**Kick-off: powered lower-limb exoskeleton for gait training**

Rehabilitation clinics want to get people with weak or paralysed legs standing and walking early, many times in a session, without two therapists carrying them. We will build a powered exoskeleton that a therapist fits to a seated patient. It then stands the patient up and walks. The wearer keeps balance with crutches.

What it must do:
- Take wearers up to 100 kg and from 1.60 to 1.90 m tall. A therapist refits it for the next patient within 10 minutes.
- Raise the heaviest wearer from a chair and sit them down again. The wearer may be asked to lean forward.
- Move hips from 15° back to 110° forward, and knees from straight to 110°, at 120°/s or more.
- Let a wearer who cannot stand transfer into it sideways from a wheelchair.
- Carry its own weight to the floor. Total mass is 30 kg at most, with batteries.
- Measure 550 mm at most across the hips at the narrowest setting, so that arms and crutches pass.
- Take 400 N at any leg cuff, at the wearer's back, or from a therapist pulling it from behind.
- Walk for one hour on a charge. A battery can be changed without switching off. Supply stays under 60 V DC.
- Keep the knees from folding when power fails or the stop is pressed. One failed component must not keep the motors live after a stop.
- Leave no finger trap where a straightening knee closes (25 mm, ISO 13854).

It is used indoors, on dry floors. We expect to sell 100 a year. This is a premium product: function and service come before cost, but tooling must suit the volume.

We are an ordinary medical-equipment maker. Our own shop and regular suppliers cover casting, moulding, sewing, sheet work, forging, machining, printing, extrusion, heat treatment, surface finishing, welding and electronics assembly.

**Design reasoning**

**What the chair asks of the knee**

The hardest moment is leaving the seat. Above the knees sit 88 kg of the wearer and about 20 kg of machine, so each knee carries 108 × 9.81 / 2 = 530 N. With the trunk leaned forward, that weight passes about 210 mm behind the knee and asks 111 N m. With the trunk upright it is nearer 320 mm, or 170 N m. I size the knee for the first and see how near I get to the second.

The hip has two cases. Holding a straight leg level means about 22.7 kg of limb and machine at 0.42 m, or 93 N m. In single stance the trunk also tries to tip sideways over the hip: 68 kg × 9.81 × 0.26 m = 173 N m at the widest setting. The crutches have to take the lifted leg and the machine's torso; whether a weak wearer manages that is to be tested, as the 173 N m rests on it.

I drive hips and knees only. A driven ankle would add about 2 kg a side, which takes 27 kg to 31 kg and past the limit. The ankle gets springs.

**A drive thin enough for the hip**

The obvious drive is a flat motor with a strain-wave gear on the joint axis. In the 150 N m class that stack is about 85 mm long. Starting 196 mm from the midline, it ends at 281 mm, so the machine is 562 mm wide, over the limit. I lay the drive along the limb instead. A frameless motor turns a ball screw 68 mm from the pivot, and the nut pulls a 52 mm crank through two links. The housing is 32 mm wide and the round motor cover 66 mm, which gives 490 mm over the hips.

The motor gives 0.42 N m rated, 1.2 N m peak and 3,800 rpm. At the knee, with a 2 mm lead and 90 % efficiency, the peak force is 2π × 1.2 × 0.9 / 0.002 = 3.4 kN, against the screw's 4 kN. The crank's effective lever is 45.5 mm at 90°, so the seated knee gets 154 N m. The torque grows on the way up to about 177 N m near 53° and falls to 95 N m when straight, where little is needed. The hip's 2.5 mm lead gives 2.7 kN, and 121 N m at 90°. The rated figures there are 54 N m at the knee and 42 N m at the hip, so rising and leg lifting are efforts of seconds.

The links pull when the joint straightens and push when it bends. A knee link pushes with 1.9 kN at most; at 12 × 3.42 mm and 135 mm long it would buckle at about 4.2 kN. A size 9 rail takes the links' side force.

Each pivot is a 16 mm hardened pin in two needle bearings whose centres are 12 mm apart. The sideways moment loads each with 173 / 0.012 = 14.4 kN, and the drive adds about 1.4 kN. Their 20 kN static is only 1.3 times that, and makers ask about 3 for drawn cups, so the pivots need stronger bearings or more space between them. Acetal washers take side thrust.

Housings, cranks and yokes are milled from 7075-T6. At 200 hip and 200 knee housings a year, a casting die is not justified, and the bearing and dowel seats need machining anyway. Each housing is a tray open on one side, so cutters reach the whole cavity and the linkage can be laid in. A laser-cut plate closes it. Its dowel, pivot and stop-pin holes are reamed in one set-up within a 0.02 mm position zone, so that a spare plate can fit any housing. At worst two such zones ask 0.04 mm of play and a dowel's hole leaves 0.018 mm, so the plate's holes must still grow. Links are laser-cut stainless steel, reamed at the eyes. Pivot pins are turned, case-hardened and ground.

**Legs for the next patient**

Thigh and shank are 19.9 mm tubes sliding in 20 mm bores, with slit clamps and engraved scales. Hip to knee runs from 385 to 490 mm, knee to ankle from 340 to 495 mm. Taking each segment as about 0.245 of body height, 1.60 to 1.90 m needs roughly 392 to 466 mm. The hips slide 48 mm a side, which puts 361 to 457 mm between the pads. If the thigh tube took the whole 173 N m, its keyed section would see about 310 MPa. 7075-T6 bears that once, but not at every step: its fatigue strength is about 160 MPa, and the engraved scale notches it. The tube must become thicker outside or be of steel, with the scale off its most stressed side.

Step width is set by hand at a 12 mm pin below the hip. An M8 screw 19.5 mm above that pin holds the leg against tipping inward: 173 / 0.0195 = 8.9 kN, or about 240 MPa in the screw. A hinged strut locks the other way. Lifted, it lets the leg swing out 85° for the transfer.

At the ankle, two die springs of 161 N/mm act 28 mm from the pivot: 2 × 161 × 28² gives 4.4 N m per degree. A 5.5 mm preload exceeds the 4.9 mm travel at the 10° stop, so neither spring comes loose. Urethane buffers join in from about 2°.

The curved shin arm is sand-cast in A356, because milling it from solid would waste most of the block. With 400 N at the cuff it sees about 62 MPa. Covers are printed in PA12 powder, which needs no tools for their many left and right shapes. The backpack lid is the one moulding: it closes the power electronics, so I want flame-rated PC-ABS and accept the tool. The case that it closes is folded 5052. Pads and straps are cut and sewn.

**Power that can be stopped**

Two 48 V, 5 Ah packs slide down rails beside the backpack. Diodes join them, so one can be pulled while the other feeds. Fully charged they stand at 54.6 V. The stop button has two contacts: one turns off the motor rail's transistors, the other drops a relay in series and cuts the supply to the knee brakes, which spring on. Logic stays alive.

Hip servo boards sit in the backpack, knee boards under the thigh covers. One braided cable a side runs over the hip, through a guide and down in a loop that feeds hip motion and thigh length. The foot sensors' wires run inside the shank tubes, away from the floor and the other leg.

**Building and servicing a drive**

Crank, links, yoke and rail go into the tray as one linkage. The screw enters from above and its nut is tightened through the open side. The rail floats in its screw holes until it is shimmed to the screw, and is tightened last. Then come plate, pivot pin, motor, brake and encoder. Finished hip drives bolt to the torso, and finished knee drives slide onto the thigh tubes with their sleeves; shanks, feet, cables and covers follow. Covers, plates and ankle springs come off with hex keys and a cross-head screwdriver.

**Check against the brief**

- Wearer size: met for 1.60 to 1.90 m. At 1.55 m the thigh would be about 380 mm, below my 385 mm.
- Refit in 10 minutes: to be tested, with the grip of the clamps.
- Rising at 100 kg: met at the knee leaning forward, 154 N m against 111, for a single rise. Sitting down asks no more, as friction then helps. But 111 N m is twice the rated 54, so the motors' heat over a session of many rises has to be worked out. Each hip must meanwhile hold the leaned trunk, about 82 kg × 9.81 / 2 × 0.23 m = 93 N m near the forward end of its range; that is to be tested. An upright trunk without help from the arms asks 170 N m at the seat, which the knee does not give.
- Motion: met at 48 V. Hips go 20° back and 135° forward, knees to 130°. The slowest speeds are 172°/s and 138°/s. On nearly empty packs, at 39 V, the knee may fall to about 112°/s, short of the 120°/s asked. The hand controller therefore calls for a pack change at 48 × 120 / 138 = 42 V, and the hour is to be tested down to there. That has no margin, so the loaded knee's speed at 42 V is to be tested too.
- Sideways transfer: not met yet. The leg swings out 85°, but the hip drive stays beside the pelvis, in the way. One width arm needs a locking hinge that swings drive and leg clear and bears the 173 N m together with the drive's twist of 2.7 kN × 52 mm = 140 N m; then the transfer is to be tested, and the swing's room beside packs and cables.
- Mass: met as drawn, 27 kg, carried to the floor by the frame; 27.7 kg with hip brakes. The arm's hinge, the flexible covers and the stronger pivots and tubes must share the 2.3 kg left, so the changed machine is to be weighed.
- Width: met, 490 mm against 550 mm.
- 400 N pulls: met by calculation in the shin arm, 62 MPa, and in the back plate, about 190 MPa with the pull at the shoulder anchors. The handles, thigh cuff, seams and hook tape are to be tested.
- One hour: 480 Wh allows a mean of 480 W, and somewhat less when the packs are changed at 42 V. To be tested. How hot the diodes get when one pack feeds everything is also to be tested.
- Battery change: met at the mean 10 A, against each pack's 15 A fuse. Peaks of 30 A could blow it, so the controller must hold the current down while one pack is out. Voltage: full packs give 54.6 V. When the motors brake, a resistor cuts in above 56 V; the peak while sitting down is to be tested.
- Power failure: met at the knees by calculation, with the trunk leaned or upright. With an upright trunk just off the seat, 170 N m is asked. A 1 N m brake would hold about 159 N m there, and the heaviest wearer would sink back onto the chair. At the seat the motor turns 143 times for one of the knee, so the 1.5 N m brake holds 1.5 × 143 = 214 N m even without the screw's friction. Straight, it holds about 147 N m with that friction. Such brakes are made for 400 W servo motors, within 56 × 31 mm. The screw then carries 170 / 0.0455 = 3.7 kN, close to its 4 kN, which is to be tested. The hips go free, so the wearer needs the crutches, and a leaned trunk drops. Each hip needs a brake too, with a hand release to seat the wearer; 1 N m there holds about 114 N m against 93. It makes the drive 31 mm longer, so the cap's room beside the packs, the wiring and a release within the therapist's reach have to be worked out.
- Stop after one fault: met in the circuit, to be proved by fault tests.
- Finger trap: missed at the housings' open feet, met at the knee crank's front spur, which stays about 26 mm from the housing. Soft foam fills the wedge; near the pivot it is thin, and that corner is to be tested. When a joint bends, crank arm and links show in the housing's open foot, with gaps under 25 mm that close again on straightening. A flexible cover must shut it. How it folds through the joint's whole travel without the links drawing it in has to be worked out, and that spot is then to be tested.

Two limits stay with the hip. At 20° back it gives only 55 N m; what the end of a stride asks there has to be worked out. Beyond about 128° forward, peak force would load the rail past its 2.55 kN, so the controller limits current there.

The model below doesn't have the arm's hinge, the hip brakes, the flexible covers, the stronger pivots and tubes or the plates' larger holes yet, and all are needed before release.

design.py (build123d, millimetres) builds the pieces and their assembly, and ends with product, the parts list, where each made piece names the folder of its shop programs. Its other words: bodies: what moves as one, the first standing still; joins: how the copies of a body hold; joints: a tree, each at 0 in the pose drawn; flexible: thin and springy; stops: copies that meet at the end of a range; loops: pins that close a linkage; couples: gears, screws, belts and cables; springs: their two ends; cables: drawn only; order: each copy with the way it comes from, and how far; show: about six seconds of the product at work; stands: false if it is held, hung or bolted down; bends: pressed aside as the other moves; yearly: how many are made in a year; spec: the ratings, loads, sizes and flows of such a product; drives: what moves each axis; tools: tool points with their payload; balances: it walks, flies, swims or balances; harnesses: wires and cables with their ends, holds and runs, cut to length; tolerances: datums, sizes and fits that matter, by piece. Part 1 of 4:

FILE: design.py
"""Powered lower-limb exoskeleton for gait training: ball-screw drives at hips and knees, sprung ankles, telescoping legs."""
import math
from collections import defaultdict, namedtuple
from contextlib import contextmanager
from functools import cache

from build123d import *


YEARLY = 100
LEFT, RIGHT = 1, -1
SIDE_NAME = {LEFT: "left", RIGHT: "right"}

# Skeleton, left leg. x is outboard, y is backward.
HIP_X, HIP_Z = 212, 960
KNEE_X, KNEE_Z = 197, 525
ANKLE_X, ANKLE_Z = 176, 100
THIGH_OFFSET = HIP_X - KNEE_X
ABDUCTION_DROP = 68
SHANK_LEAN, SHANK_DROP = 3.5, 42  # the shank's axis leaves the knee's plane this far below the pivot
WIDTH_RANGE = (0, 48)
HIP_RANGE = (-20, 135)
ABDUCTION_RANGE, WIDEST_STANCE = (-2, 85), 4  # two screws set and lock the stance; the leg swings open for donning once its latch is lifted
ROTATION_RANGE = (-5, 30)
THIGH_RANGE = (-50, 55)
KNEE_RANGE = (0, 130)
SHANK_RANGE = (-85, 70)
ANKLE_RANGE = (-10, 10)

# Drive, the same at hip and knee. Origin on the pivot, z along the screw, which lies on the -y side.
Drive = namedtuple("Drive", "name lean crank_angle link lead lift rail_start rail_screws")
HIP = Drive("Hip", lean=20, crank_angle=60, link=110, lead=2.5, lift=0, rail_start=2, rail_screws=(18, 38, 58, 78, 118, 158))
KNEE = Drive("Knee", lean=5, crank_angle=45, link=135, lead=2, lift=25, rail_start=19, rail_screws=(38, 78, 118, 158))
SCREW_Y, CRANK_R = -68, 52
MOTOR_RATED, MOTOR_PEAK, MOTOR_RPM, EFFICIENCY, SEATED = 0.42, 1.2, 3800, 0.9, 90
CAVITY, WALL = 12.5, 3.42
HALF = CAVITY + WALL
FRONT_Y, RAIL_Y, POCKET_Y, REAR_Y = -103, -97, -46, -38
KINK_Z, LUG_R = 105, 19
ROOF_Z, DECK_Z = 182, 192  # under and upper face of the housing's top wall; these and all heights above add the drive's lift
THRUST_Z, THRUST_D, THRUST_W = 189, 26, 16  # pair of 7000 bearings
BLOCK_GAP = 0.6  # the block stands clear of the deck, so that its screws clamp the bearings' outer rings
CAN_D, CAN_Z, CAN_TOP, CAN_SCREW_Z = 56, 198, 242, 203
STATOR_D, STATOR_Z, STACK = 50, 212, 14
HUB_TOP, BRAKE_H, SPACER_H, BOLT_CIRCLE = 228, 31, 6, 48
BLOCK_SCREWS = [(x, y) for x in (-9, 9) for y in (-16, 16)]
CAN_SCREW_ANGLES = (0, 180, 270)
BRAKE_ANGLES, ENCODER_ANGLES = (90, 210, 330), (30, 150, 270)
RAIL_END, RAIL_SHIM, RAIL_RECESS = 170, 0.3, 2
FLEXION_STOP, EXTENSION_STOP = {HIP: (-80, 2), KNEE: (-80, 45.7)}, {HIP: 176.5, KNEE: 200.3}  # a pin under the yoke and a shoulder over it
SHOULDER_Y, STOP_PAD_W, STOP_PAD_T = -79.5, 8, 2
CARRIAGE_H, CARRIAGE_PLATE_T = 10, 5.1  # the carriage is centred on the trunnions, so the links don't tip it
CARRIAGE_SCREWS = [(x, z) for x in (-7.5, 7.5) for z in (-8, 8)]
YOKE_BACK = RAIL_Y + CARRIAGE_H + CARRIAGE_PLATE_T - SCREW_Y
YOKE_TOP, YOKE_SCREWS, YOKE_LUGS = 19, (-12, 24), (-6.6, -11)
NECK, LINK_X, LINK_T, EYE_R = 8.3, 8.5, 3.42, 8
PIVOT_D, PIVOT_SEAT, PIVOT_W = 16, 22, 12  # two full-complement needle bearings HN1612, side by side
PIVOT_HALF, PIVOT_SPIGOT, PIVOT_WASHER_T = 10.9, 14, 1.5
PIN_HEAD_D, PIN_HEAD_H, PIN_KEY, PIN_KEY_DEPTH = 29, 4, 6, 4
RING_BORE, RING_D, READER = 33, 40, (-2, 26.5)
CHEEK_SCREWS, CHEEK_DOWELS, CHEEK_LAND = [(-28, 76), (-17.5, 56)], [(-23, 66), (-42, 112)], (-100, 80)
DOWEL_SLIP, FIT_POSITION = 4.03, 0.02  # a plate's hole for a 4 m6 dowel, and the zone that holds each close hole's axis
PANEL_T = 1
PANEL_SCREWS = {HIP: [(-100, -14), (-100, 48), (-100, 100)], KNEE: [(-100, 56), (-100, 115), (-100, 168)]}
CAP_R, CAP_WALL, CAP_STRETCH = 33, 2, 13
CAP_FOOT = {HIP: 115, KNEE: 178}
CAP_SCREWS = {HIP: [(-100, 125), (-42, 125)], KNEE: [(-100, 192), (-42, 184)]}
CAP_TIE = {HIP: (-32, 160), KNEE: (-64.5, 326)}
SADDLE_TIE, SADDLE_HALF, SADDLE_POST = (-105.8, 224), 14, (5, 20)  # a threaded post, flats and length, ties the knee cap's halves in front
CAP_TIP = [(10, -5.4, 8), (15.5, 0)]  # the knee cap's tip ends on the housing with a land of 0.8
CAP_SEAM, DOME_VENTS = [(-92, 308), (-92, 301, 4), (-40, 301)], (307, 314)
TAB_FACE, TAB_T, TAB_SCREWS = 1, 10, [(-27, z) for z in (110, 130, 160, 180)]
TAB_DOWELS = [(-20.5, 88), (-20.5, 170)]
SERVO_BOARD, SERVO_HOLES = (38, 96), [(x, y) for x in (-15, 15) for y in (-22, 22)]
SERVO_AT, SERVO_LIFT, BOARD_T = (-33.5, 122), 3, 1.6
COVER_SCREWS, COVER_LUG = [(-61, 80), (-61, 150)], 2.8
PAD_SCREWS, PAD_BACK_T = [(-42, 4), (-36, 34)], 5.5

# Thigh and shank
BAR_D, BAR_BORE, SLEEVE_BORE = 19.9, 13, 20
SLEEVE_D, SLEEVE_END = 25.4, 24
KEY_FACE, KEYWAY_W, KEYWAY_DEPTH, SLIT = 16.5, 4.1, 2, 1.5
SAW_D, CROSS_SAW_D = 63, 80
HEAD_D, HEAD_TOP, HEAD_SHOULDER, HEAD_FLOOR, HEAD_COLLAR, HEAD_END, HEAD_COLLAR_R = 28, -42.5, -81.5, -118, -142, -165, 21.8
FORK_HALF, FORK_GAP, FORK_WALL, TONGUE = 21, 10, 6, 8.9
HINGE_D, HINGE_SEAT, HINGE_BUSH, HINGE_WASHER_T = 12, 14, 10, 1  # the pin is tight in the tongue and turns in a bush in each cheek
ANVIL_Z, ANVIL_T, STANCE_Z, TAKE_UP_X = -47.5, 2, -48.5, 17.2
LATCH_X, LATCH_T, LATCH_TOP, LATCH_SCREW = 17.5, 5, -46, -108
LATCH_EYE, KNUCKLE, LATCH_OPEN, LATCH_SPRING_W, QUARTER_TURN = 5, 5.5, 90, 4, 90
ROTATION_PIN_Z, WASHER_T = -131, 1.5
PADDLE_X, PADDLE_SCREW, PADDLE_DOWELS, PADDLE_T = -12, -94.5, (-86.5, -102.5), 7
GUIDE_Z, GUIDE_HALF, GUIDE_D, GUIDE_ROOT, GUIDE_REACH = -94, 9, 3, -4, -38
HEAD_PINCH, HEAD_PINCH_SEAT = (-15.1, -154), 7.5
THIGH_BAR = 215
THIGH_FOOT, CLAMP_Z, CLAMP_TOP, THIGH_KEY_Z, THIGH_PINCH = 68, 172, 215, 180, (19, 202)
SLEEVE_TOP, SLEEVE_LENGTH, COLLAR_H = 11, 195, 32  # along the shank's axis
SOCKET_HALF, DOG_D, DOG_LENGTH = 16, 4, 1.5  # dog screws clock and pin the bonded tubes
KNEE_SPUR = [(-SOCKET_HALF, -22), (-SOCKET_HALF, -44, 7), (-75, -9, 1), (-60, -31, 70), (-27, -57, 25), (SOCKET_HALF, -57, 3)]
COLLAR_Z = SLEEVE_TOP - SLEEVE_LENGTH
COLLAR_PINCH, COLLAR_KEY = [(21.5, -8.5), (21.5, 8.5)], 8  # the key screw passes collar and sleeve, and runs in the bar's keyway
SHANK_BAR, SHANK_BAR_END, BAR_DOG = 275, -350, 12
WIRE_TUBE, WIRE_TUBE_D, WIRE_TUBE_WALL, TUBE_WASHER_T = 172, 7.94, 1.6, 3.04
SOCKET_FLOOR = SLEEVE_TOP + TUBE_WASHER_T
KNEE_WIRE, ANKLE_WIRE, WIRE_HOLE, WIRE_BUSH = (HALF, 0, -25), (-0.4, 14, 29), 4.5, 11  # where the foot's wires leave the shank
CUFF_X, CUFF_Y, CUFF_Z, CUFF_HALF = 100, -20, 400, 65
BARREL_Y, BARREL_FROM, BARREL_TO = -78, -10, 28
SHELL_T, SHIN_SCREWS = 3.04, [(x, z) for x in (-5, 5) for z in (-12, 12)]
SHIN_PINCH = [(21, -13), (21, 13)]
STRAP_X, STRAP_Y, STRAP_Z, STRAP_DROOP = -35, 15, -143, 20
STRAP_PLATE_T, STRAP_SCREWS = 2.66, (-9, 9)

# Ankle and foot
SPRING_ARM, SPRING_HOLE, SPRING_ROD, SPRING_FREE, SPRING_PRELOAD = 28, 25, 12.5, 64, 5.5  # pocket and spigots suit an ISO 10243 die spring
SPRING_FITTED = SPRING_FREE - SPRING_PRELOAD
POCKET_FLOOR, SPRING_CAP_H, SPRING_DISH, BUFFER_D, BUFFER_H = -79.5, 5, 14, 12, 47.5  # a urethane buffer in each spring bears from a fifth of the ankle's travel on
SPRING_FLOOR = POCKET_FLOOR + SPRING_CAP_H
TAIL_LENGTH, TAIL_R = 32, 5
ANKLE_INNER = -20
ANKLE_SOCKET = 29.3  # from its floor to just over the link's top, so that the leaning lead-in opens all round
ANKLE_COVER_SCREWS = [(-43, -22), (-43, -72), (43.5, 20), (47, -28), (50, -66), (0, -54)]
ANKLE_DOWELS, ANKLE_LAND = [(8, -75), (47.5, -50)], (0, -65)
SOLE_T, MAT_T, FOOTPLATE_T, BINDING_T, HEEL_PLATE_T = 5, 1, 6.35, 3, 2.66
TREAD_T = 3
FOOT_TOP = SOLE_T + MAT_T + FOOTPLATE_T
ANKLE_BASE = FOOT_TOP - ANKLE_Z
FOOT_X = 97
ANKLE_SCREWS, KEY_ACCESS = [(x, y) for x in (-13.5, 5.5) for y in (-10, 47)], 14  # the screws come out through sole and mat
HEEL_SCREWS = [(x, y) for x in (-22, 22) for y in (-60, 35)]
MAT_LEAD = (50, 14)

# Torso
PLATE_Y, PLATE_T = 135, 6.35
PLATE_BACK = PLATE_Y + PLATE_T
BEAM_Z, BEAM_HALF, ARM_Y, ARM_T, ARM_H = 1020, 150, 153, 18, 60
ARM_CLAMPS, ARM_SCREWS, ARM_DOWELS = (75, 135), (-20, 0, 20), (-10, 10)
BEAM_EDGE, GIB_Y, GIB_T, GIB_SCREWS = 38, ARM_T + 0.2, 6, [(side * x, -34) for side in SIDE_NAME for x in (20, 60, 100, 140)]
BEAM_SCREWS = [(x, BEAM_Z + z) for x in (-105, -30, 30, 105) for z in (-18, 18)]
CASE_HALF, CASE_T, CASE_RIM, CASE_Z, CASE_TOP, LID_Y, LID_T = 100, 1.52, 214, 1150, 1490, 232, 2.5
CASE_FLOOR, CABLE_EXIT = PLATE_BACK + CASE_T, 11.5
POSTS, POST_H = [(-78, 1472), (78, 1472), (-22, 1168), (22, 1168)], 60
BOARD_Y = PLATE_BACK + 8
POWER_BOARD, POWER_Z, POWER_HOLES = (90, 150), 1285, [(x, y) for x in (-40, 40) for y in (-70, -6, 70)]
DUMP_AT, DUMP_SCREWS, DUMP_FOOT = (85, 1405), (-36, 36), 2  # the braking resistor
CONTROL_BOARD, CONTROL_Z, CONTROL_HOLES = (100, 60), 1425, [(x, y) for x in (-45, 45) for y in (-25, 25)]
HIP_SERVO = (72, 1260)
BATTERY_X, BATTERY_OUT, BATTERY_Y, BATTERY_BACK, BATTERY_Z, BATTERY_TOP, BATTERY_WALL = 108, 170, 150, 226, 1192, 1485, 2.5
DOCK_GROOVE, DOCK_Y, DOCK_SCREWS, DOVETAIL_TOP, CONTACT_X = CASE_HALF + 2.8, 188, (1220, 1320, 1410), 1466, 121
CATCH_Z, CATCH_DEPTH, CATCH_HALF = BATTERY_Z + 24, 1.5, 8
DOCK_FLARE, DOCK_LEAD, DOCK_KEY = 3, 15, DOCK_Y + 8  # a rib off the groove's middle refuses the other side's pack
SOCKET_H, LEDGE = 16, 1.5  # a ledge behind each half of the connector takes the force of plugging
HANDLE_Z, HANDLE_X, HANDLE_SPAN, HANDLE_REACH, HANDLE_D, HANDLE_R = 950, 70, 110, 75, 12.7, 32
STOP_AT, SWITCH_AT, PENDANT_Z = (45, 1450), (-45, 1450), 1290
PENDANT, PENDANT_T, CORD_AT, CORD_ENTRY = (84, 130), 24, (-70, 1400), (-20, 8)
LID_DRAFT, HOLSTER_SCREWS = 3, [(-47, 1262), (47, 1262), (0, 1220)]
CELLS_Z, BATTERY_LID_SCREWS = 1226, (120, 152)
STANDOFF_HOLE, CLINCH_HOLE, GROMMET_Z = 4.2, 4.2, 1162
CLIP_D, CLIP_REACH, ARM_CLIP_X, HEEL_CLIP = {"Cable clip": 8, "Knee clip": 8, "Lead clip": 6.3, "Wire clip": 2.2}, 11, 168, (9, -50)
KNEE_CLIP = (-23, 27)
CASE_CLIPS = [(side * x, GROMMET_Z) for side in SIDE_NAME for x in (59, 85)]
PAD_T, MESH_T, FOAM_T, CUSHION_T, CLOTH_T = 10, 4, 6, 20, 1  # a pad is spacer fabric on foam
PAD_Y = PLATE_Y - PAD_T
HARNESS_Y, HARNESS_T, WEBBING_T, HEM_W = 24, 4, 1.5, 6
HARNESS_PATH = [(108, 1512), (HARNESS_Y, 1430, 60), (HARNESS_Y, 1080)]
WRAP_Y, WRAP_HALF, RING_LIFT = 48, 126, 3.1
WRAP_FOLD, FLAP_LOOP, BELT_LOOP = 100, 12.2, 4.7  # stowed, flaps and belts are doubled back at this x, with their two layers this far apart
HANGER_X, HANGER_Z, HOOK_Z, ANCHOR_X, ANCHOR_Z, PLATE_TOP = 38, 1538, 1668, 64, 1522, 1548
RETURN_AT, WRAP_AT, WRAP_SPACER = (158, 1016), (92, 1110), 12  # where the straps are bolted to the back plate

X, Y, Z = Vector(1, 0, 0), Vector(0, 1, 0), Vector(0, 0, 1)
VIEWS = {"x": (Plane.YZ, X), "y": (Plane.XZ, Y), "z": (Plane.XY, Z)}
CUT, KEEP = Mode.SUBTRACT, Mode.INTERSECT
EYE_AT, EYE_WAY, EYE_BORE = Vector(37.2, -38, 196), Z.rotate(Axis.Y, 8).rotate(Axis.X, -28), 10.4  # the leg cable's eye on the thigh cover
PITCH = {3: 0.5, 4: 0.7, 5: 0.8, 6: 1, 8: 1.25, 18: 1}
CLEARANCE = {3: 3.4, 4: 4.5, 5: 5.5, 6: 6.6, 8: 9}
CAP_HEAD = {3: 5.5, 4: 7, 5: 8.5, 6: 10, 8: 13}
SUNK_HEAD = 2.24  # ISO 10642 head over thread diameter


# ---------------------------------------------------------------- sketches and features

def polar(radius, angle):
    return radius * math.cos(math.radians(angle)), radius * math.sin(math.radians(angle))


def swung(point, angle):
    """A point or corner of a sketch, turned about the origin."""
    c, s = polar(1, angle)
    return point[0] * c - point[1] * s, point[0] * s + point[1] * c, *point[2:]


def corner_edges(corners):
    points, runs = [Vector(c[0], c[1]) for c in corners], []
    for k, (corner, here) in enumerate(zip(corners, points)):
        if len(corner) < 3 or not corner[2]:
            runs.append([here])
            continue
        back, on = (points[k - 1] - here).normalized(), (points[(k + 1) % len(points)] - here).normalized()
        half = math.acos(back.dot(on)) / 2
        reach = corner[2] / math.tan(half)
        runs.append([here + back * reach, here + (back + on).normalized() * corner[2] * (1 / math.sin(half) - 1), here + on * reach])
    edges = []
    for run, following in zip(runs, runs[1:] + runs[:1]):
        if len(run) == 3:
            edges.append(Edge.make_three_point_arc(*run))
        if (following[0] - run[-1]).length > 1e-6:
            edges.append(Edge.make_line(run[-1], following[0]))
    return edges


def outline(*corners):
    """A closed sketch through corners (u, v) or (u, v, radius)."""
    return Face(Wire(corner_edges(corners)))


def symmetric(*corners):
    return outline(*corners, *[(-c[0], *c[1:]) for c in reversed(corners)])


def rect(u0, u1, v0, v1, radius=0):
    return outline((u0, v0, radius), (u1, v0, radius), (u1, v1, radius), (u0, v1, radius))


def disc(d, u=0, v=0):
    return Face(Wire.make_circle(d / 2, Plane((u, v, 0))))


def slot(a, b, width):
    a, b = Vector(a), Vector(b)
    on = (b - a).normalized() * width / 2
    across = Z.cross(on)
    return Face(Wire([Edge.make_line(a - across, b - across), Edge.make_three_point_arc(b - across, b + on, b + across),
                      Edge.make_line(b + across, a + across), Edge.make_three_point_arc(a + across, a - on, a - across)]))


def hexagon(flats):
    return outline(*[polar(flats / math.sqrt(3), 60 * k) for k in range(6)])


def beside(path, distance):
    """An open path of corners, moved to its left."""
    points, moved = [Vector(c[0], c[1]) for c in path], []
    ways = [(b - a).normalized() for a, b in zip(points, points[1:])]
    for corner, here, before, after in zip(path, points, ways[:1] + ways, ways + ways[-1:]):
        to = here + Z.cross(before + after) * distance / (1 + before.dot(after))
        moved.append((to.X, to.Y, *[r - distance * math.copysign(1, before.cross(after).Z) for r in corner[2:]]))
    return moved


def part_bend(before, corner, angle):
    """The last corners of a path that follows a rounded square corner for only this angle."""
    way, radius = (Vector(corner[:2]) - Vector(before[:2])).normalized(), corner[2]
    reach = radius * math.tan(math.radians(abs(angle) / 2))
    knee = Vector(corner[:2]) + way * (reach - radius)
    end = knee + way.rotate(Axis.Z, angle) * (reach + 3)
    return [(knee.X, knee.Y, radius), (end.X, end.Y)]


def band(path, thickness):
    """The section of a strap or bent sheet about its middle line."""
    return outline(*beside(path, -thickness / 2), *reversed(beside(path, thickness / 2)))


def prism(sketch, axis, start, end, mode=Mode.ADD):
    """Extrudes a sketch along x (sketch in y, z), y (x, z) or z (x, y)."""
    plane, way = VIEWS[axis]
    extrude(Pos(way * start) * (plane * sketch), amount=end - start, dir=way, mode=mode)


def block(x0, x1, y0, y1, z0, z1, mode=Mode.ADD):
    prism(rect(x0, x1, y0, y1), "z", z0, z1, mode)


def turn(profile, mode=Mode.ADD):
    """Revolves a profile (radius, z) about z."""
    revolve(Plane.XZ * outline(*profile), Axis.Z, mode=mode)


def tube(outer, bore, z0, z1):
    turn([(bore / 2, z0), (outer / 2, z0), (outer / 2, z1), (bore / 2, z1)])


class Bore(namedtuple("Bore", "kind at along d depth through mouth recess", defaults=(True, 0, None))):
    """A hole: drilled, reamed, bored or tapped, with a countersink of diameter mouth or a counterbore recess (diameter, depth)."""

    @property
    def core(self):
        """Diameter and depth of the drill before the tap, or before the reamer in a blind hole."""
        if self.kind == "ream":
            return round(self.d - 0.2, 1), self.depth + 0.8
        return round(self.d - PITCH[self.d] + 0.01, 1), self.depth + (0 if self.through else 1.6 if self.d > 8 else 3 * PITCH[self.d])

    def solid(self):
        r, top = self.d / 2, self.recess[1] if self.recess else 0
        rim = max(r, self.mouth / 2)
        profile = [(0, -2), (self.recess[0] / 2, -2), (self.recess[0] / 2, top), (rim, top)] if self.recess else [(0, 0), (rim, 0)]
        profile += [(r, top + rim - r)] * (rim > r) + [(r, self.depth)]
        end = self.depth
        if self.kind in ("tap", "ream") and not self.through:
            r, end = self.core[0] / 2, self.core[1]
            profile += [(r, self.depth), (r, end)]
        pointed = not self.through and self.kind != "bore" and self.d < 12
        profile.append((0, end + pointed * r / math.tan(math.radians(59))))
        return Plane(self.at, z_dir=self.along) * Solid.revolve(Plane.XZ * outline(*profile), 360, Axis.Z)


def plain(at, along, d, depth, through=True):
    return Bore("drill", Vector(at), along, d, depth, through)


def clear(at, along, m, depth, sunk=False, recess=0):
    return Bore("drill", Vector(at), along, CLEARANCE[m], depth, True, SUNK_HEAD * m * sunk, (CAP_HEAD[m] + 1, recess) if recess else None)


def tapped(at, along, m, depth, through=False):
    return Bore("tap", Vector(at), along, m, depth, through)


def reamed(at, along, d, depth, through=True, lead_in=0.3):
    return Bore("ream", Vector(at), along, d, depth, through, (d + 2 * lead_in) * bool(lead_in))


def seat(at, along, d, depth, lead_in=0.3):
    return Bore("bore", Vector(at), along, d, depth, False, (d + 2 * lead_in) * bool(lead_in))


def finished(builder, holes=(), **making):
    """Cuts the holes. The piece keeps them, its shape before them and what else its programs are written from."""
    blank = builder.part
    if holes:
        add([hole.solid() for hole in holes], mode=CUT)
    piece = builder.part
    piece.blank, piece.holes, piece.making, piece.hand = blank, list(holes), making, LEFT
    return piece


def mirrored(piece):
    other = mirror(Part(piece.wrapped), Plane.YZ)
    flip = lambda v: Vector(-v.X, v.Y, v.Z)
    other.blank, other.making, other.hand = mirror(Part(piece.blank.wrapped), Plane.YZ), piece.making, RIGHT
    other.holes = [hole._replace(at=flip(hole.at), along=flip(hole.along)) for hole in piece.holes]
    return other


def flat_piece(sketch, axis, start, thickness, holes=(), windows=()):
    with BuildPart() as plate:
        prism(sketch, axis, start, start + thickness)
        for window in windows:
            prism(window, axis, start, start + thickness, CUT)
        return finished(plate, holes, axis=axis, thickness=thickness)


def bent_piece(path, thickness, axis, start, end, holes=(), trim=None):
    """A strap or sheet bent along path; trim is a sketch and the axis along which it shows that outline."""
    with BuildPart() as strap:
        if trim:
            (plane, way), (view, sight) = VIEWS[axis], VIEWS[trim[1]]
            side = Shell.extrude(Pos(way * start) * (plane * Wire(corner_edges(beside(path, thickness / 2))[:-1])), way * (end - start))
            skin = Shell((side & Solid.extrude(Pos(sight * -300) * (view * trim[0]), sight * 600)).faces())
            add(Solid.thicken(skin, -thickness * plane.z_dir.dot(way)))
        else:
            prism(band(path, thickness), axis, start, end)
        return finished(strap, holes, path=path, axis=axis, thickness=thickness)


def turned_piece(profile, holes=()):
    with BuildPart() as part:
        turn(profile)
        return finished(part, holes, profile=profile)


def saw_cut(x, start, end):
    """The slit of a clamp, as a slitting saw leaves it whose centre runs from start to end (y, z)."""
    prism(slot(start, end, SAW_D), "x", x - SLIT / 2, x + SLIT / 2, CUT)
    return x, start, end


def round_edge(start, end, up, radius, pilot=2):
    """Rounds an edge with a cutter whose pilot runs beside it from start to end, where the round flares out."""
    start, end = Vector(start), Vector(end)
    half = [(pilot / 2, -radius), (pilot / 2, 0, radius), (pilot / 2 + radius, 0), (pilot / 2 + radius, 5)]
    across = up.cross((end - start).normalized())
    place = lambda at: Plane(at, x_dir=across, z_dir=up).location * Plane.XZ.location
    extrude(place(start) * symmetric(*half), amount=(end - start).length, dir=(end - start).normalized(), mode=CUT)
    revolve(place(end) * outline((0, -radius), *half, (0, 5)), Axis(end, -up), 180, mode=CUT)
    return start, end, up, radius, pilot


# ---------------------------------------------------------------- hip and knee drives

def crank_pin(drive):
    return polar(CRANK_R, 90 + drive.crank_angle)


def trunnion_z(drive, flexion=0):
    y, z = polar(CRANK_R, 90 + drive.crank_angle + flexion)
    return z + math.sqrt(drive.link ** 2 - (SCREW_Y - y) ** 2)


def gearing(drive, flexion):
    """Turns of the motor for one of the joint."""
    return (trunnion_z(drive, flexion - 0.5) - trunnion_z(drive, flexion + 0.5)) * 360 / drive.lead


def lug_corners(front, rear):
    """Two corners that round the pivot between the tangents from the points front and rear."""
    touch = lambda p, way: math.degrees(math.atan2(p[1], p[0]) % math.tau + way * math.acos(LUG_R / math.hypot(p[0], p[1])))
    first, last = touch(front, 1), touch(rear, -1) + 360
    quarter = (last - first) / 4
    return [(*polar(LUG_R / math.cos(math.radians(quarter)), first + k * quarter), LUG_R) for k in (1, 3)]


def housing_outline(drive, top):
    foot = [(FRONT_Y, 48, 2)] if drive is KNEE else [(FRONT_Y, -24, 4), (-66, -33, 8), (-36, -6.5, 9)]
    return outline((FRONT_Y, top), *foot, *lug_corners(foot[-1], (REAR_Y, KINK_Z)), (REAR_Y, KINK_Z, 30), (REAR_Y, top))


def on_arm(heights):
    """Where the width arm's screws or dowels pass the hip housing's tab."""
    return [swung((-ARM_Y - ARM_T / 2, BEAM_Z - HIP_Z + z), -HIP.lean) for z in heights]


def servo_screws():
    return [(SERVO_AT[0] + u, SERVO_AT[1] + v) for u, v in SERVO_HOLES]


@cache
def housing(drive):
    roof, deck, bed, shoulder = ROOF_Z + drive.lift, DECK_Z + drive.lift, RAIL_Y - RAIL_SHIM, EXTENSION_STOP[drive]
    pocket = outline((bed, -50), (30, -50), (30, 50), (-23, 50), (POCKET_Y, 104, 20), (POCKET_Y, roof, 5), (SHOULDER_Y, roof, 5), (SHOULDER_Y, shoulder), (bed, shoulder, 5))
    with BuildPart() as part:
        prism(housing_outline(drive, deck), "x", -HALF, HALF)
        block(CAVITY, HALF, -120, 30, -50, roof, CUT)  # seat of the side plate
        prism(pocket, "x", -CAVITY, HALF, CUT)
        if drive is KNEE:
            prism(outline((REAR_Y - 2, 100), (-14, 58), (-14, 190, 5), (REAR_Y, 190, 5), (REAR_Y, 200), (REAR_Y - 2, 200)), "x", TAB_FACE - TAB_T, TAB_FACE)
            holes = [clear((TAB_FACE, y, z), -X, 5, TAB_T) for y, z in TAB_SCREWS] + [reamed((TAB_FACE, y, z), -X, 4.98, TAB_T) for y, z in TAB_DOWELS]
        else:
            prism(outline((FRONT_Y + 2, 152), (FRONT_Y, 152), (FRONT_Y, 145, 5), (-129, 145, 8), (-150, 86, 10), (FRONT_Y, 55, 12), (FRONT_Y, 40), (FRONT_Y + 2, 40)), "x", -HALF, TAB_T - HALF)
            holes = [clear((TAB_T - HALF, y, z), -X, 8, TAB_T) for y, z in on_arm(ARM_SCREWS)] + [reamed((-HALF, y, z), X, 5.02, TAB_T) for y, z in on_arm(ARM_DOWELS)]
            holes += [tapped((-HALF, y, z), X, 3, WALL, True) for y, z in PAD_SCREWS] + [tapped((-HALF, *CHEEK_SCREWS[0]), X, 4, 8)]
        holes += [reamed((-HALF, 0, 0), X, PIVOT_D + 0.02, WALL), reamed((-HALF, *FLEXION_STOP[drive]), X, 5.98, WALL), clear((-HALF, *READER), X, 3, WALL, sunk=True)]
        holes += [tapped((CAVITY, y, z), -X, 3, 8) for y, z in PANEL_SCREWS[drive] + CAP_SCREWS[drive]]
        holes += [tapped((-HALF, y, z), X, 3, 7) for y, z in CAP_SCREWS[drive]]
        holes += [tapped((CAVITY, y, z), -X, 4, 9) for y, z in CHEEK_SCREWS]
        holes += [reamed((CAVITY, y, z), -X, 3.98, CAVITY + HALF) for y, z in CHEEK_DOWELS]
        holes += [clear((0, FRONT_Y, z + drive.lift), Y, 3, bed - FRONT_Y, recess=RAIL_RECESS) for z in drive.rail_screws]
        holes += [plain((0, SCREW_Y, deck), -Z, 22, DECK_Z - ROOF_Z + 4), seat((0, SCREW_Y, deck), -Z, THRUST_D, DECK_Z - THRUST_Z)]
        holes += [tapped((x, SCREW_Y + y, deck), -Z, 4, DECK_Z - ROOF_Z, y > 0) for x, y in BLOCK_SCREWS]
        return finished(part, holes)


def make_knee_housing_left():
    return housing(KNEE)


def make_hip_housing_right():
    return housing(HIP)


def side_plate(drive):
    holes = [reamed((HALF, 0, 0), -X, PIVOT_SPIGOT, WALL, lead_in=0), *[reamed((HALF, y, z), -X, DOWEL_SLIP, WALL, lead_in=0) for y, z in CHEEK_DOWELS]]
    holes += [plain((HALF, y, z), -X, 3.2, WALL) for y, z in PANEL_SCREWS[drive] + CAP_SCREWS[drive]]
    holes += [clear((HALF, y, z), -X, 4, WALL) for y, z in CHEEK_SCREWS]
    if drive is KNEE:
        holes += [tapped((HALF, y, z), -X, 3, WALL, True) for y, z in [*servo_screws()[:2], *COVER_SCREWS, KNEE_CLIP]]
    holes.append(reamed((HALF, *FLEXION_STOP[drive]), -X, 6.03, WALL, lead_in=0))
    return flat_piece(housing_outline(drive, ROOF_Z + drive.lift - 0.3), "x", CAVITY, WALL, holes)


def make_knee_side_plate():
    return side_plate(KNEE)


def make_hip_side_plate():
    return side_plate(HIP)


def rail_shim(drive):
    """Its thickness is chosen at assembly, so that the nut runs on the screw's axis."""
    return flat_piece(rect(-4.5, 4.5, drive.rail_start, RAIL_END, 1), "y", -RAIL_SHIM, RAIL_SHIM, [clear((0, 0, z), -Y, 3, RAIL_SHIM) for z in drive.rail_screws])


def make_knee_rail_shim():
    return rail_shim(KNEE)


def make_hip_rail_shim():
    return rail_shim(HIP)


def make_knee_panel():
    top = CAP_FOOT[KNEE] - 0.5
    shape = outline((FRONT_Y, 50, 2), (-84, 38, 3), (-65.5, 52, 3), (-65.5, 168), (-90, 168), (-90, top), (FRONT_Y, top))
    return flat_piece(shape, "x", HALF, PANEL_T, [plain((HALF, y, z), X, 3.2, PANEL_T) for y, z in PANEL_SCREWS[KNEE]])


def make_hip_panel():
    top = CAP_FOOT[HIP] - 0.5
    shape = outline((FRONT_Y, -24, 4), (-67, -31, 8), (-40, -6, 8), (-24, 28, 10), (-52, 72, 20), (-52, top), (FRONT_Y, top))
    return flat_piece(shape, "x", HALF, PANEL_T, [plain((HALF, y, z), X, 3.2, PANEL_T) for y, z in PANEL_SCREWS[HIP]])


def make_scuff_strip():
    return flat_piece(rect(-14, 14, 51, CAP_FOOT[KNEE] - 0.5, 2), "y", FRONT_Y - 0.5, 0.5)


def crank_hub(eye, neck):
    """The bearing hub of a crank with its arm and the neck that joins it to the socket or fork below; gives their holes."""
    angle = math.degrees(math.atan2(eye[1], eye[0]))
    arm = [(0, -EYE_R), (CRANK_R + EYE_R, -EYE_R, EYE_R), (CRANK_R + EYE_R, EYE_R, EYE_R), (0, EYE_R)]
    with BuildSketch() as web:
        add([Rot(0, 0, angle) * disc(2 * LUG_R), outline(*[swung(c, angle) for c in arm]), neck])
        fillet([v for v in web.vertices() if abs(math.hypot(v.X, v.Y) - LUG_R) < 0.01], 3.5)
    prism(web.sketch, "x", -NECK, NECK)
    prism(disc(RING_BORE - 0.05), "x", -PIVOT_HALF, PIVOT_HALF)
    return [pivot_seat(), reamed((NECK, *eye), -X, 10, 2 * NECK)]


def pivot_seat():
    return reamed((PIVOT_HALF, 0, 0), -X, PIVOT_SEAT - 0.03, 2 * PIVOT_HALF)  # R7, for drawn cups in light alloy; the cheeks shut them in


def shank_way():
    """Up along the left shank."""
    return Vector(math.sin(math.radians(SHANK_LEAN)), 0, math.cos(math.radians(SHANK_LEAN)))


@cache
def make_knee_crank_left():
    with BuildPart() as part:
        prism(outline(*KNEE_SPUR, (SOCKET_HALF, -22)), "x", -HALF, HALF)
        holes = crank_hub(swung(crank_pin(KNEE), KNEE.lean), rect(-SOCKET_HALF, SOCKET_HALF, -23, 0))
        mouth = Vector(0, 0, -SHANK_DROP) - shank_way() * 16
        holes += [plain(mouth, shank_way(), 9, 16 + SOCKET_FLOOR + 6, False), seat(mouth, shank_way(), SLEEVE_END, 16 + SOCKET_FLOOR, 2)]
        holes += [plain(KNEE_WIRE, -X, WIRE_HOLE, HALF - 1), tapped((0, SOCKET_HALF, -SHANK_DROP), -Y, 6, 5, True)]
        return finished(part, holes)


def make_knee_guard():
    """Soft foam fills the wedge that closes on the housing: the crank's metal stays 25 from it, as ISO 13854 asks for a finger."""
    with BuildPart() as part:
        prism(outline((-102, 35, 3), (*KNEE_SPUR[2][:2], 0), KNEE_SPUR[1], (-SOCKET_HALF, -23), (-21, -20, 5), (-21, -13)), "x", -HALF, HALF)
        return finished(part)


@cache
def make_hip_crank_left():
    end, knuckle = -ABDUCTION_DROP - 12, LATCH_X + KNUCKLE
    with BuildPart() as part:
        prism(outline((-12, -22), (-12, end, 12), (12, end, 12), (12, -60, 7), (knuckle, -52, 5), (knuckle, -40, 5), (12, -31, 7), (12, -22)), "y", -FORK_HALF, FORK_HALF)
        prism(symmetric((FORK_HALF, end), (FORK_HALF, -44, 8), (14, -30, 8), (14, 0)), "x", -20, knuckle, KEEP)
        prism(rect(-FORK_GAP, FORK_GAP, -100, -40, 4), "x", -20, FORK_WALL, CUT)  # room for the thigh head's tail
        prism(rect(-FORK_GAP, FORK_GAP, -100, -52.5, 3.4), "x", 0, knuckle, CUT)
        block(LATCH_X - KNUCKLE, knuckle, -LATCH_EYE - 0.15, LATCH_EYE + 0.15, end, -22, CUT)
        y, z = swung(crank_pin(HIP), HIP.lean)
        holes = crank_hub((-y, z), rect(-14, 14, -23, 0))
        holes += [reamed((0, -FORK_HALF, -ABDUCTION_DROP), Y, HINGE_SEAT, 2 * FORK_HALF), reamed((LATCH_X - KNUCKLE, 0, ANVIL_Z), -X, 3.98, LATCH_X - KNUCKLE - FORK_WALL, lead_in=0)]
        holes.append(reamed((LATCH_X, -FORK_HALF, LATCH_TOP), Y, 4.98, 2 * FORK_HALF))
        return finished(part, holes)


def make_yoke():
    with BuildPart() as part:
        block(-NECK, NECK, YOKE_BACK, YOKE_LUGS[0], YOKE_SCREWS[0] - 6, 0)
        block(-NECK, NECK, YOKE_BACK, YOKE_LUGS[1], 0, YOKE_SCREWS[1] + 6)
        block(-NECK, NECK, YOKE_BACK, 12, -7, YOKE_TOP)
        block(-12, 12, YOKE_BACK, 12, 8.5, YOKE_TOP)
        prism(disc(7.92), "x", -12, 12)  # trunnions
        holes = [plain((0, 0, YOKE_TOP), -Z, 12.6, YOKE_TOP + 7), tapped((0, 0, YOKE_TOP), -Z, 18, 8.5)]  # ball nut's nose M18 x 1
        return finished(part, holes + [clear((0, y, z), -Y, 4, y - YOKE_BACK, sunk=True) for y, z in zip(YOKE_LUGS, YOKE_SCREWS)])


def make_carriage_plate():
    holes = [clear((x, YOKE_BACK, z), -Y, 3, CARRIAGE_PLATE_T, sunk=True) for x, z in CARRIAGE_SCREWS]
    holes += [tapped((0, YOKE_BACK, z), -Y, 4, CARRIAGE_PLATE_T, True) for z in YOKE_SCREWS]
    return flat_piece(rect(-12, 12, YOKE_SCREWS[0] - 6, YOKE_SCREWS[1] + 6, 4), "y", YOKE_BACK - CARRIAGE_PLATE_T, CARRIAGE_PLATE_T, holes)


def push_link(drive):
    end = drive.link
    shape = symmetric((EYE_R, -EYE_R, EYE_R), (EYE_R, 6, 10), (6, 16, 10), (6, end - 16, 10), (EYE_R, end - 6, 10), (EYE_R, end + EYE_R, EYE_R))
    return flat_piece(shape, "x", -LINK_T / 2, LINK_T, [reamed((LINK_T / 2, 0, z), -X, d, LINK_T, lead_in=0) for z, d in ((0, 7.97), (end, 10))])


def make_knee_link():
    return push_link(KNEE)


def make_hip_link():
    return push_link(HIP)


def make_link_bush():
    return turned_piece([(4, 0), (4.72, 0), (5.02, 0.3), (5.02, LINK_T), (4, LINK_T)])


def pivot_head():
    """Profile of a pivot's head, from the cheek outward."""
    r, top = PIN_HEAD_D / 2, HALF + PIN_HEAD_H
    return [(r, HALF), (r, top - 1.5), (r - 1.5, top), (0, top)]


def make_pivot_pin():
    """The needles' raceway. The cap draws the side plate against its shoulder, and clamps nothing else."""
    r, spigot, end, top = PIVOT_D / 2, PIVOT_SPIGOT / 2 - 0.015, 0.4 - HALF, HALF + PIN_HEAD_H
    profile = [(0, end), (spigot - 0.3, end), (spigot, end + 0.3), (spigot, -CAVITY), (r - 0.2, -CAVITY), (r, 0.6 - CAVITY), (r, HALF), *pivot_head()]
    with BuildPart() as part:
        turn(profile)
        prism(hexagon(PIN_KEY), "z", top - PIN_KEY_DEPTH, top, CUT)
        return finished(part, [tapped((0, 0, end), Z, 6, 14), plain((0, 0, top), -Z, PIN_KEY + 0.1, PIN_KEY_DEPTH + 2, False)], profile=profile)


def make_pivot_cap():
    return turned_piece([(0, HALF), *pivot_head()], [clear((0, 0, HALF + PIN_HEAD_H), -Z, 6, PIN_HEAD_H, sunk=True)])


def make_pivot_washer():
    """Sits on the bearing's rim, takes the side thrust and keeps dust out."""
    return flat_piece(disc(RING_BORE - 1), "z", 0, PIVOT_WASHER_T, windows=[disc(PIVOT_SEAT + 0.3)])


def make_stop_pad():
    """Faces the housing's shoulder, which the yoke runs onto at full extension."""
    return flat_piece(rect(-11, 11, -STOP_PAD_W, 0, 1), "z", -STOP_PAD_T, STOP_PAD_T)


def radial(angle, radius, z):
    return Vector(*polar(radius, angle), z)


def make_bearing_block():
    r, spigot, foot, shoulder, top = CAN_D / 2, STATOR_D / 2 - 0.01, DECK_Z + BLOCK_GAP, THRUST_Z + THRUST_W, 207
    profile = [(THRUST_D / 2 + 0.4, foot), (r - 0.5, foot), (r, foot + 0.5), (r, CAN_Z), (spigot, CAN_Z), (spigot, top - 0.5), (spigot - 0.5, top),
               (11, top), (11, shoulder), (THRUST_D / 2, shoulder), (THRUST_D / 2, foot + 0.4)]
    holes = [clear((x, y, top), -Z, 4, top - foot, recess=7) for x, y in BLOCK_SCREWS]
    return turned_piece(profile, holes + [tapped(radial(a, spigot, CAN_SCREW_Z), -radial(a, 1, 0), 3, 6) for a in CAN_SCREW_ANGLES])


def make_motor_can():
    r, bore, shoulder = CAN_D / 2, STATOR_D / 2 + 0.025, STATOR_Z + STACK
    profile = [(bore + 0.5, CAN_Z), (r, CAN_Z), (r, CAN_TOP - 0.5), (r - 0.5, CAN_TOP), (10, CAN_TOP), (10, CAN_TOP - 3), (20, CAN_TOP - 3),
               (20, shoulder + 5), (24, shoulder + 5), (24, shoulder), (bore, shoulder), (bore, CAN_Z + 0.5)]
    with BuildPart() as part:
        turn(profile)
        prism(slot((0, CAN_Z - 6), (0, STATOR_Z - 2), 10), "y", 20, r, CUT)  # notch for the leads
        holes = [clear(radial(a, r, CAN_SCREW_Z), -radial(a, 1, 0), 3, 4, sunk=True) for a in CAN_SCREW_ANGLES]
        holes += [tapped(radial(a, BOLT_CIRCLE / 2, CAN_TOP), -Z, 3, 6) for a in BRAKE_ANGLES + ENCODER_ANGLES]
        return finished(part, holes, profile=profile, slots=[(Vector(0, 23, CAN_Z - 6), Vector(0, 23, STATOR_Z - 2), Y, 10)])


def make_rotor_hub():
    foot = THRUST_Z + THRUST_W
    profile = [(5.01, foot), (7.75, foot), (7.75, STATOR_Z - 4), (14, STATOR_Z - 4), (14, STATOR_Z - 2), (12.985, STATOR_Z - 2), (12.985, HUB_TOP - 0.5), (12.5, HUB_TOP), (5.01, HUB_TOP)]
    with BuildPart() as part:
        turn(profile)
        block(0, 6.4, -1.5, 1.5, foot, HUB_TOP, CUT)  # DIN 6885 key 3 x 3
        return finished(part, profile=profile, keyway=(3, 6.4))


def make_encoder_board():
    return flat_piece(disc(CAN_D), "z", 0, BOARD_T, [plain(radial(a, BOLT_CIRCLE / 2, 0), Z, 3.2, BOARD_T) for a in ENCODER_ANGLES])


def board(size, holes, windows=()):
    return flat_piece(rect(-size[0] / 2, size[0] / 2, -size[1] / 2, size[1] / 2), "z", 0, BOARD_T, [plain((x, y, 0), Z, 3.2, BOARD_T) for x, y in holes], windows)


def make_servo_board():
    return board(SERVO_BOARD, SERVO_HOLES, [disc(3, *peg) for peg in ((2, 43.3), (-2.35, -43.3), (2.35, -43.3))])  # Micro-Fit pegs


def cap_body(drive, inset, mode):
    """The +x half of a motor cap's bullet: two quarter turns of one profile with a straight stretch between."""
    if drive is KNEE:
        front, profile = -71, [(15, 169), (CAP_R, 206, 70), (CAP_R - 0.5, 308, 120), (28.5, 353, 22), (0, 353)]
    else:
        front, profile = -78, [(15, 122), (CAP_R, 144, 30), (CAP_R - 0.5, 263, 14), (0, 263)]
    profile = beside(profile, inset)
    sketch = Plane.XZ * outline((0, profile[0][1]), *profile)
    rear = front + CAP_STRETCH
    quarters = [Solid.revolve(Pos(0, y, 0) * sketch, 90, Axis((0, y, 0), way)) for y, way in ((front, -Z), (rear, Z))]
    add(Solid.extrude(Pos(0, front, 0) * sketch, Y * CAP_STRETCH).fuse(*quarters), mode=mode)


@cache
def dome_seam():
    """The shallow line that sets the knee cap's dome off from its vented barrel."""
    with BuildPart() as line:
        prism(band(CAP_SEAM, 1.2), "x", 0, CAP_R + 1)
        cap_body(KNEE, 0.6, CUT)
    return line.part


@cache
def cap_half(drive, outer):
    foot, saddle, (tie_y, tie_z) = CAP_FOOT[drive], HALF + CAP_WALL, CAP_TIE[drive]
    with BuildPart() as part:
        cap_body(drive, 0, Mode.ADD)
        if drive is KNEE:
            prism(outline((-105, foot), (REAR_Y, foot), (REAR_Y, 214), (-105, 232)), "x", 0, saddle)
            prism(outline((-110, foot, 2), (-90, foot), (-90, 250), (-110, 234, 3)), "x", 0, SADDLE_HALF)
            middle, vents, short_vents = -64.5, range(244, 300, 8), DOME_VENTS if outer else [*DOME_VENTS, *range(204, 236, 8)]
        else:
            prism(outline((FRONT_Y - 1, foot), (-31, foot), (-31, 168), (FRONT_Y - 1, 140)), "x", 0, saddle)
            prism(outline((-45, foot), (-26, foot, 2), (-26, 172, 3), (-45, 186)), "x", 0, SADDLE_HALF)
            middle, vents, short_vents = -71.5, range(180, 246, 8), range(148, 180, 8)
        cap_body(drive, CAP_WALL, CUT)
        prism(disc(9, tie_y, tie_z), "x", 0, 29.5 if drive is KNEE else 14)
        block(0, HALF, FRONT_Y - 0.4, REAR_Y + 0.4, 100, DECK_Z + drive.lift + 0.4, CUT)
        with BuildSketch(Plane.YZ.offset(14.5)):
            with Locations(*[(middle + way * 27, z) for z in vents for way in (-1, 1)]):
                Rectangle(50, 3)
            with Locations(*[(middle - 6, z) for z in short_vents]):
                SlotOverall(20, 3)
        extrude(amount=CAP_R, mode=CUT)
        if drive is HIP:
            block(0, HALF, -120, FRONT_Y, 100, 176, CUT)  # way of the wires
        elif outer:
            prism(outline((-52, 190), (REAR_Y, 190), (REAR_Y, 170), (-20, 170), (-20, 212), (-52, 212)), "x", 0, CAP_R + 1, CUT)  # way of the wires
        else:
            block(0, HALF, REAR_Y, -20, 170, 196, CUT)  # notch for the housing's tab
        for y, z in CAP_SCREWS[drive]:
            prism(disc(CLEARANCE[3], y, z), "x", 0, saddle, CUT)
            prism(disc(6.5, y, z), "x", saddle, CAP_R, CUT)
        prism(disc(3.2 if outer else 2.3, tie_y, tie_z), "x", 0, 9, CUT)
        if outer:
            prism(disc(6.2, tie_y, tie_z), "x", 2.5, CAP_R + 1, CUT)
        if drive is KNEE:
            add(dome_seam(), mode=CUT)
            prism(Pos(middle, foot) * (rect(-CAP_R, CAP_R, -10, 0) - symmetric(*CAP_TIP)), "x", 0, saddle, CUT)
            prism(Pos(*SADDLE_TIE) * Rot(0, 0, 90) * hexagon(SADDLE_POST[0] + 0.3), "x", 0, SADDLE_POST[1] / 2, CUT)
            prism(disc(CLEARANCE[3], *SADDLE_TIE), "x", 0, SADDLE_HALF, CUT)
            prism(disc(6.5, *SADDLE_TIE), "x", SADDLE_HALF, CAP_R, CUT)
        return finished(part)


def make_knee_cap_outer_left():
    return cap_half(KNEE, True)


def make_knee_cap_inner_right():
    return cap_half(KNEE, False)


def make_hip_cap_outer_right():
    return cap_half(HIP, True)


def make_hip_cap_inner_left():
    return cap_half(HIP, False)


def hip_pad_outline():
    return outline(*[(u - 18, v + 5, 28) for u, v in (polar(46, 18 + 72 * k) for k in range(5))])


@cache
def make_hip_pad_back_right():
    face = -HALF - PAD_BACK_T
    with BuildPart() as part:
        prism(hip_pad_outline(), "x", face, -HALF)
        prism(disc(PIN_HEAD_D + 1), "x", -HALF - PIN_HEAD_H - 0.4, -HALF, CUT)
        return finished(part, [clear((face, y, z), X, 3, PAD_BACK_T, sunk=True) for y, z in PAD_SCREWS])


@cache
def make_hip_pad_right():
    face = -HALF - PAD_BACK_T
    with BuildPart() as part:
        prism(hip_pad_outline(), "x", face - PAD_T, face)
        fillet(part.faces().sort_by(Axis.X)[0].edges(), 6)
        return finished(part, rim=6)


# ---------------------------------------------------------------- thigh

def pinch(y, z, face, m, recess, x=0):
    """Holes of a pinch screw across a slit at x, between faces that lie as far to each side."""
    return [clear((x + face, y, z), -X, m, face, recess=recess), tapped((x - face, y, z), X, m, face, True)]

@cache
def make_thigh_head_left():
    r, bore, collar, tail = HEAD_D / 2, SLEEVE_BORE / 2, HEAD_COLLAR_R, FORK_WALL - ANVIL_T - 1.3
    profile = [(bore + 0.5, HEAD_END), (collar - 1, HEAD_END), (collar, HEAD_END + 1), (collar, HEAD_COLLAR - 1), (collar - 1, HEAD_COLLAR), (r, HEAD_COLLAR), (r, HEAD_TOP), (0, HEAD_TOP),
               (0, HEAD_FLOOR), (bore, HEAD_FLOOR), (bore, HEAD_END + 0.5)]
    ends = [-math.copysign(r * math.sin(math.radians(abs(a)) + math.asin(2.5 / r)) - 2.6, a) for a in ROTATION_RANGE]
    with BuildPart() as part:
        turn(profile)
        for way in (-1, 1):
            block(-r, r, way * TONGUE, way * 20, HEAD_SHOULDER, HEAD_TOP, CUT)
        prism(outline((tail, HEAD_TOP), (tail, -61, 6), (20, -61), (20, HEAD_TOP)), "y", -r, r, CUT)  # the tail carries the inward stop
        block(r - 1, 20, -r, r, HEAD_SHOULDER, HEAD_TOP, CUT)
        block(-20, PADDLE_X, -r, r, -108, HEAD_TOP, CUT)
        prism(slot((ends[0], ROTATION_PIN_Z), (ends[1], ROTATION_PIN_Z), 5.2), "y", 3, r, CUT)  # window of the rotation pin
        slit = saw_cut(0, (-40, HEAD_END - 30), (-40, HEAD_COLLAR))
        holes = [reamed((0, -TONGUE, -ABDUCTION_DROP), Y, HINGE_D - 0.03, 2 * TONGUE), tapped((r, 0, LATCH_SCREW), -X, 4, 10)]
        holes += [tapped((PADDLE_X, 0, STANCE_Z), X, 8, tail - PADDLE_X, True), tapped((TAKE_UP_X, 0, HEAD_END), Z, 6, HEAD_COLLAR - HEAD_END, True)]
        holes += [tapped((PADDLE_X, 0, PADDLE_SCREW), X, 5, 10), *[reamed((PADDLE_X, 0, z), X, 3.98, 5.5, False) for z in PADDLE_DOWELS]]
        holes += [Bore("drill", Vector(x, -r, GUIDE_Z), Y, GUIDE_D + 0.1, r + GUIDE_ROOT, False, 0, (5, 5.5)) for x in (-GUIDE_HALF, GUIDE_HALF)]
        holes += [clear((21, *HEAD_PINCH), -X, 8, 21, recess=21 - HEAD_PINCH_SEAT), Bore("tap", Vector(-21, *HEAD_PINCH), X, 8, 21, recess=(10, 11.5))]
        return finished(part, holes, profile=profile, slit=slit, slots=[(*[Vector(x, 3, ROTATION_PIN_Z) for x in ends], Y, 5.2)])


def make_abduction_pin():
    r, end = HINGE_D / 2, -2 * FORK_HALF
    return turned_piece([(0, end), (r - 0.5, end), (r, end + 1), (r, 0), (9, 0), (9, 3.5), (7.5, 5), (0, 5)])


def make_abduction_washer():
    return flat_piece(disc(23), "z", 0, HINGE_WASHER_T, windows=[disc(HINGE_D + 0.3)])


def latch_length():
    foot = swung(((HEAD_D + LATCH_T) / 2, HEAD_COLLAR + ABDUCTION_DROP), WIDEST_STANCE)
    return round(math.dist(foot, (LATCH_X, LATCH_TOP + ABDUCTION_DROP)), 1)


def make_abduction_latch():
    """A strut that hangs from the crank's knuckle; the take-up screw in the thigh head's collar bears on its foot."""
    length, inner, screw, r = latch_length(), HEAD_D / 2 - LATCH_X, LATCH_SCREW - LATCH_TOP, LATCH_EYE
    with BuildPart() as part:
        prism(symmetric((6, -length, 1), (10, screw - 10, 20), (10, -24, 10), (r, -14, 6), (r, -r)), "x", inner, inner + LATCH_T)
        prism(outline((-r, -6), (r, -6), (r, KNUCKLE, 1), (-r, KNUCKLE, r)), "y", -r, r)
        for window in (slot((0, screw - 8), (0, screw + 8), 8.6), slot((0, -26), (0, -42), 6), slot((0, -5), (0, 10), LATCH_SPRING_W)):
            prism(window, "x", -r, r, CUT)
        return finished(part, [reamed((0, -r, 0), Y, 5.03, 2 * r)])


def make_cable_guide():
    with BuildPart() as part:
        with BuildLine():
            Line((-GUIDE_HALF, GUIDE_ROOT), (-GUIDE_HALF, GUIDE_REACH))
            ThreePointArc((-GUIDE_HALF, GUIDE_REACH), (0, GUIDE_REACH - GUIDE_HALF), (GUIDE_HALF, GUIDE_REACH))
            Line((GUIDE_HALF, GUIDE_REACH), (GUIDE_HALF, GUIDE_ROOT))
        with BuildSketch(Plane((-GUIDE_HALF, GUIDE_ROOT, 0), z_dir=Y)):
            Circle(GUIDE_D / 2)
        sweep()
    return part.part


def make_thrust_washer():
    return flat_piece(disc(19), "z", 0, WASHER_T, windows=[disc(10)])


def sliding_bar(length, key, travel, mouth, holes=()):
    """A telescope's inner tube, from z = 0 up. The key screw stands at key and the clamp's edge, where the scale is read, at mouth."""
    r = BAR_D / 2
    keyway = [Vector(KEYWAY_DEPTH - r, 0, key + t) for t in travel]
    ticks = [mouth + t for t in range(min(travel), max(travel) + 1, 10)]
    with BuildPart() as part:
        tube(BAR_D, BAR_BORE, 0, length)
        prism(slot(*[(0, end.Z) for end in keyway], KEYWAY_W), "x", -r, KEYWAY_DEPTH - r, CUT)
        with Locations(*[(r, 0, z) for z in ticks]):
            Box(0.6, 10, 0.8, mode=CUT)
        return finished(part, holes, slots=[(*keyway, -X, KEYWAY_W)], ticks=ticks)


THIGH_BAR_Z = HIP_Z + HEAD_FLOOR - WASHER_T - THIGH_BAR


def make_thigh_bar():
    pin = reamed((0, BAR_D / 2, HIP_Z + ROTATION_PIN_Z - THIGH_BAR_Z), -Y, 5, BAR_D, lead_in=0)
    return sliding_bar(THIGH_BAR, KNEE_Z + THIGH_KEY_Z - THIGH_BAR_Z, [-t for t in THIGH_RANGE], KNEE_Z + CLAMP_TOP - THIGH_BAR_Z, [pin])


def dog_hole(d, z, way=1):
    return plain((0, way * d / 2, z), Y * -way, DOG_D + 0.1, 4)


def make_shank_bar():
    funnel = Bore("drill", Z * SHANK_BAR, -Z, BAR_BORE + 0.5, 4, False, BAR_D - 1)  # leads the wire tube in
    return sliding_bar(SHANK_BAR, COLLAR_Z + COLLAR_KEY - SHANK_BAR_END, SHANK_RANGE, COLLAR_Z - COLLAR_H / 2 - SHANK_BAR_END, [funnel, *[dog_hole(BAR_D, BAR_DOG, side) for side in SIDE_NAME]])


@cache
def make_thigh_sleeve_left():
    x, r = THIGH_OFFSET, THIGH_OFFSET - TAB_FACE
    lean = lambda *corner: swung(corner, KNEE.lean)
    with BuildPart() as part:
        block(x - r, x + r, -r, r, THIGH_FOOT, CLAMP_Z)
        prism(outline((-r, CLAMP_Z - 10), (r, CLAMP_Z - 10), (r, CLAMP_Z - 4, 7), (28, CLAMP_Z + 8, 6), (28, CLAMP_TOP, 6), (-r, CLAMP_TOP)), "x", x - KEY_FACE, x + KEY_FACE)
        prism(outline((-r + 1, THIGH_FOOT), (-r + 1, 212), (-r, 212), (-r, 205, 4), lean(REAR_Y + 0.4, 189, 3), lean(REAR_Y + 0.4, KINK_Z + 3, 20), (-21, THIGH_FOOT)), "x", TAB_FACE, HALF)
        rounds = [round_edge((x + way * r, y, THIGH_FOOT - 15), (x + way * r, y, CLAMP_Z - 24), X * way, 12) for way, y in ((1, r + 1), (-1, r + 1), (1, -r - 1))]
        slit = saw_cut(x, (40, CLAMP_TOP + 32), (40, CLAMP_Z + 8))
        holes = [reamed((x, 0, CLAMP_TOP), -Z, SLEEVE_BORE, CLAMP_TOP - THIGH_FOOT), tapped((x - KEY_FACE, 0, THIGH_KEY_Z), X, 4, 7, True), *pinch(*THIGH_PINCH, KEY_FACE, 6, 7, x)]
        holes += [tapped((TAB_FACE, *lean(y, z)), X, 5, HALF - TAB_FACE, True) for y, z in TAB_SCREWS] + [reamed((TAB_FACE, *lean(y, z)), X, 5.02, 9, False) for y, z in TAB_DOWELS]
        holes += [tapped((HALF, *lean(y, z)), -X, 3, 6) for y, z in servo_screws()[2:]]
        return finished(part, holes, slit=slit, rounds=rounds)


@cache
def make_thigh_cover_left():
    front, rear, crown, foot, top, wall = -57, -10.5, 36, 60, 212, 1.6
    side = [(crown + 1, foot), (crown + 1, 136, 40), (31, 168, 30), (31, top)]
    arch = lambda inset: outline((HALF - inset, front + inset), (crown - inset, front + inset, 14 - inset), (crown - inset, rear - inset, 14 - inset), (HALF - inset, rear - inset))
    with BuildPart() as room:
        prism(arch(wall), "z", foot + wall, top - wall)
        prism(outline((0, foot), *beside(side, wall), (0, top)), "y", front, rear, KEEP)
    with BuildPart() as part:
        prism(arch(0), "z", foot, top)
        prism(outline((0, foot), *side, (0, top)), "y", front, rear, KEEP)
        prism(arch(-0.5) & rect(HALF + COVER_LUG + 2, 50, front - 1, 0), "z", foot, foot + 22)  # band round the foot
        eye = disc(EYE_BORE + 5) - disc(EYE_BORE) - rect(-2.75, 2.75, 0, EYE_BORE)  # the cable is pressed in through its mouth
        extrude(Plane(EYE_AT, x_dir=Y.cross(EYE_WAY), z_dir=EYE_WAY) * eye, amount=10, both=True)
        add(room.part, mode=CUT)
        prism(rect(HALF - 4, 32, front + 4, rear - 4, 4), "z", foot, foot + wall, CUT)  # cable entry
        cap_body(KNEE, -0.5, CUT)
        block(0, HALF + CAP_WALL + 0.4, -70, REAR_Y + 0.4, CAP_FOOT[KNEE] - 0.4, top, CUT)
        for y, z in COVER_SCREWS:
            prism(outline((front + 1, z - 4), (front + 1, z + 4), (y - 4, z + 4, 4), (y - 4, z - 4, 4)), "x", HALF, HALF + COVER_LUG)
        return finished(part, [clear((HALF, y, z), X, 3, COVER_LUG) for y, z in COVER_SCREWS])


def on_strap(across, up):
    """A point of the drooping thigh strap's section, from the hip pivot."""
    u, v = swung((across, up), STRAP_DROOP)
    return STRAP_X + u, STRAP_Z + v
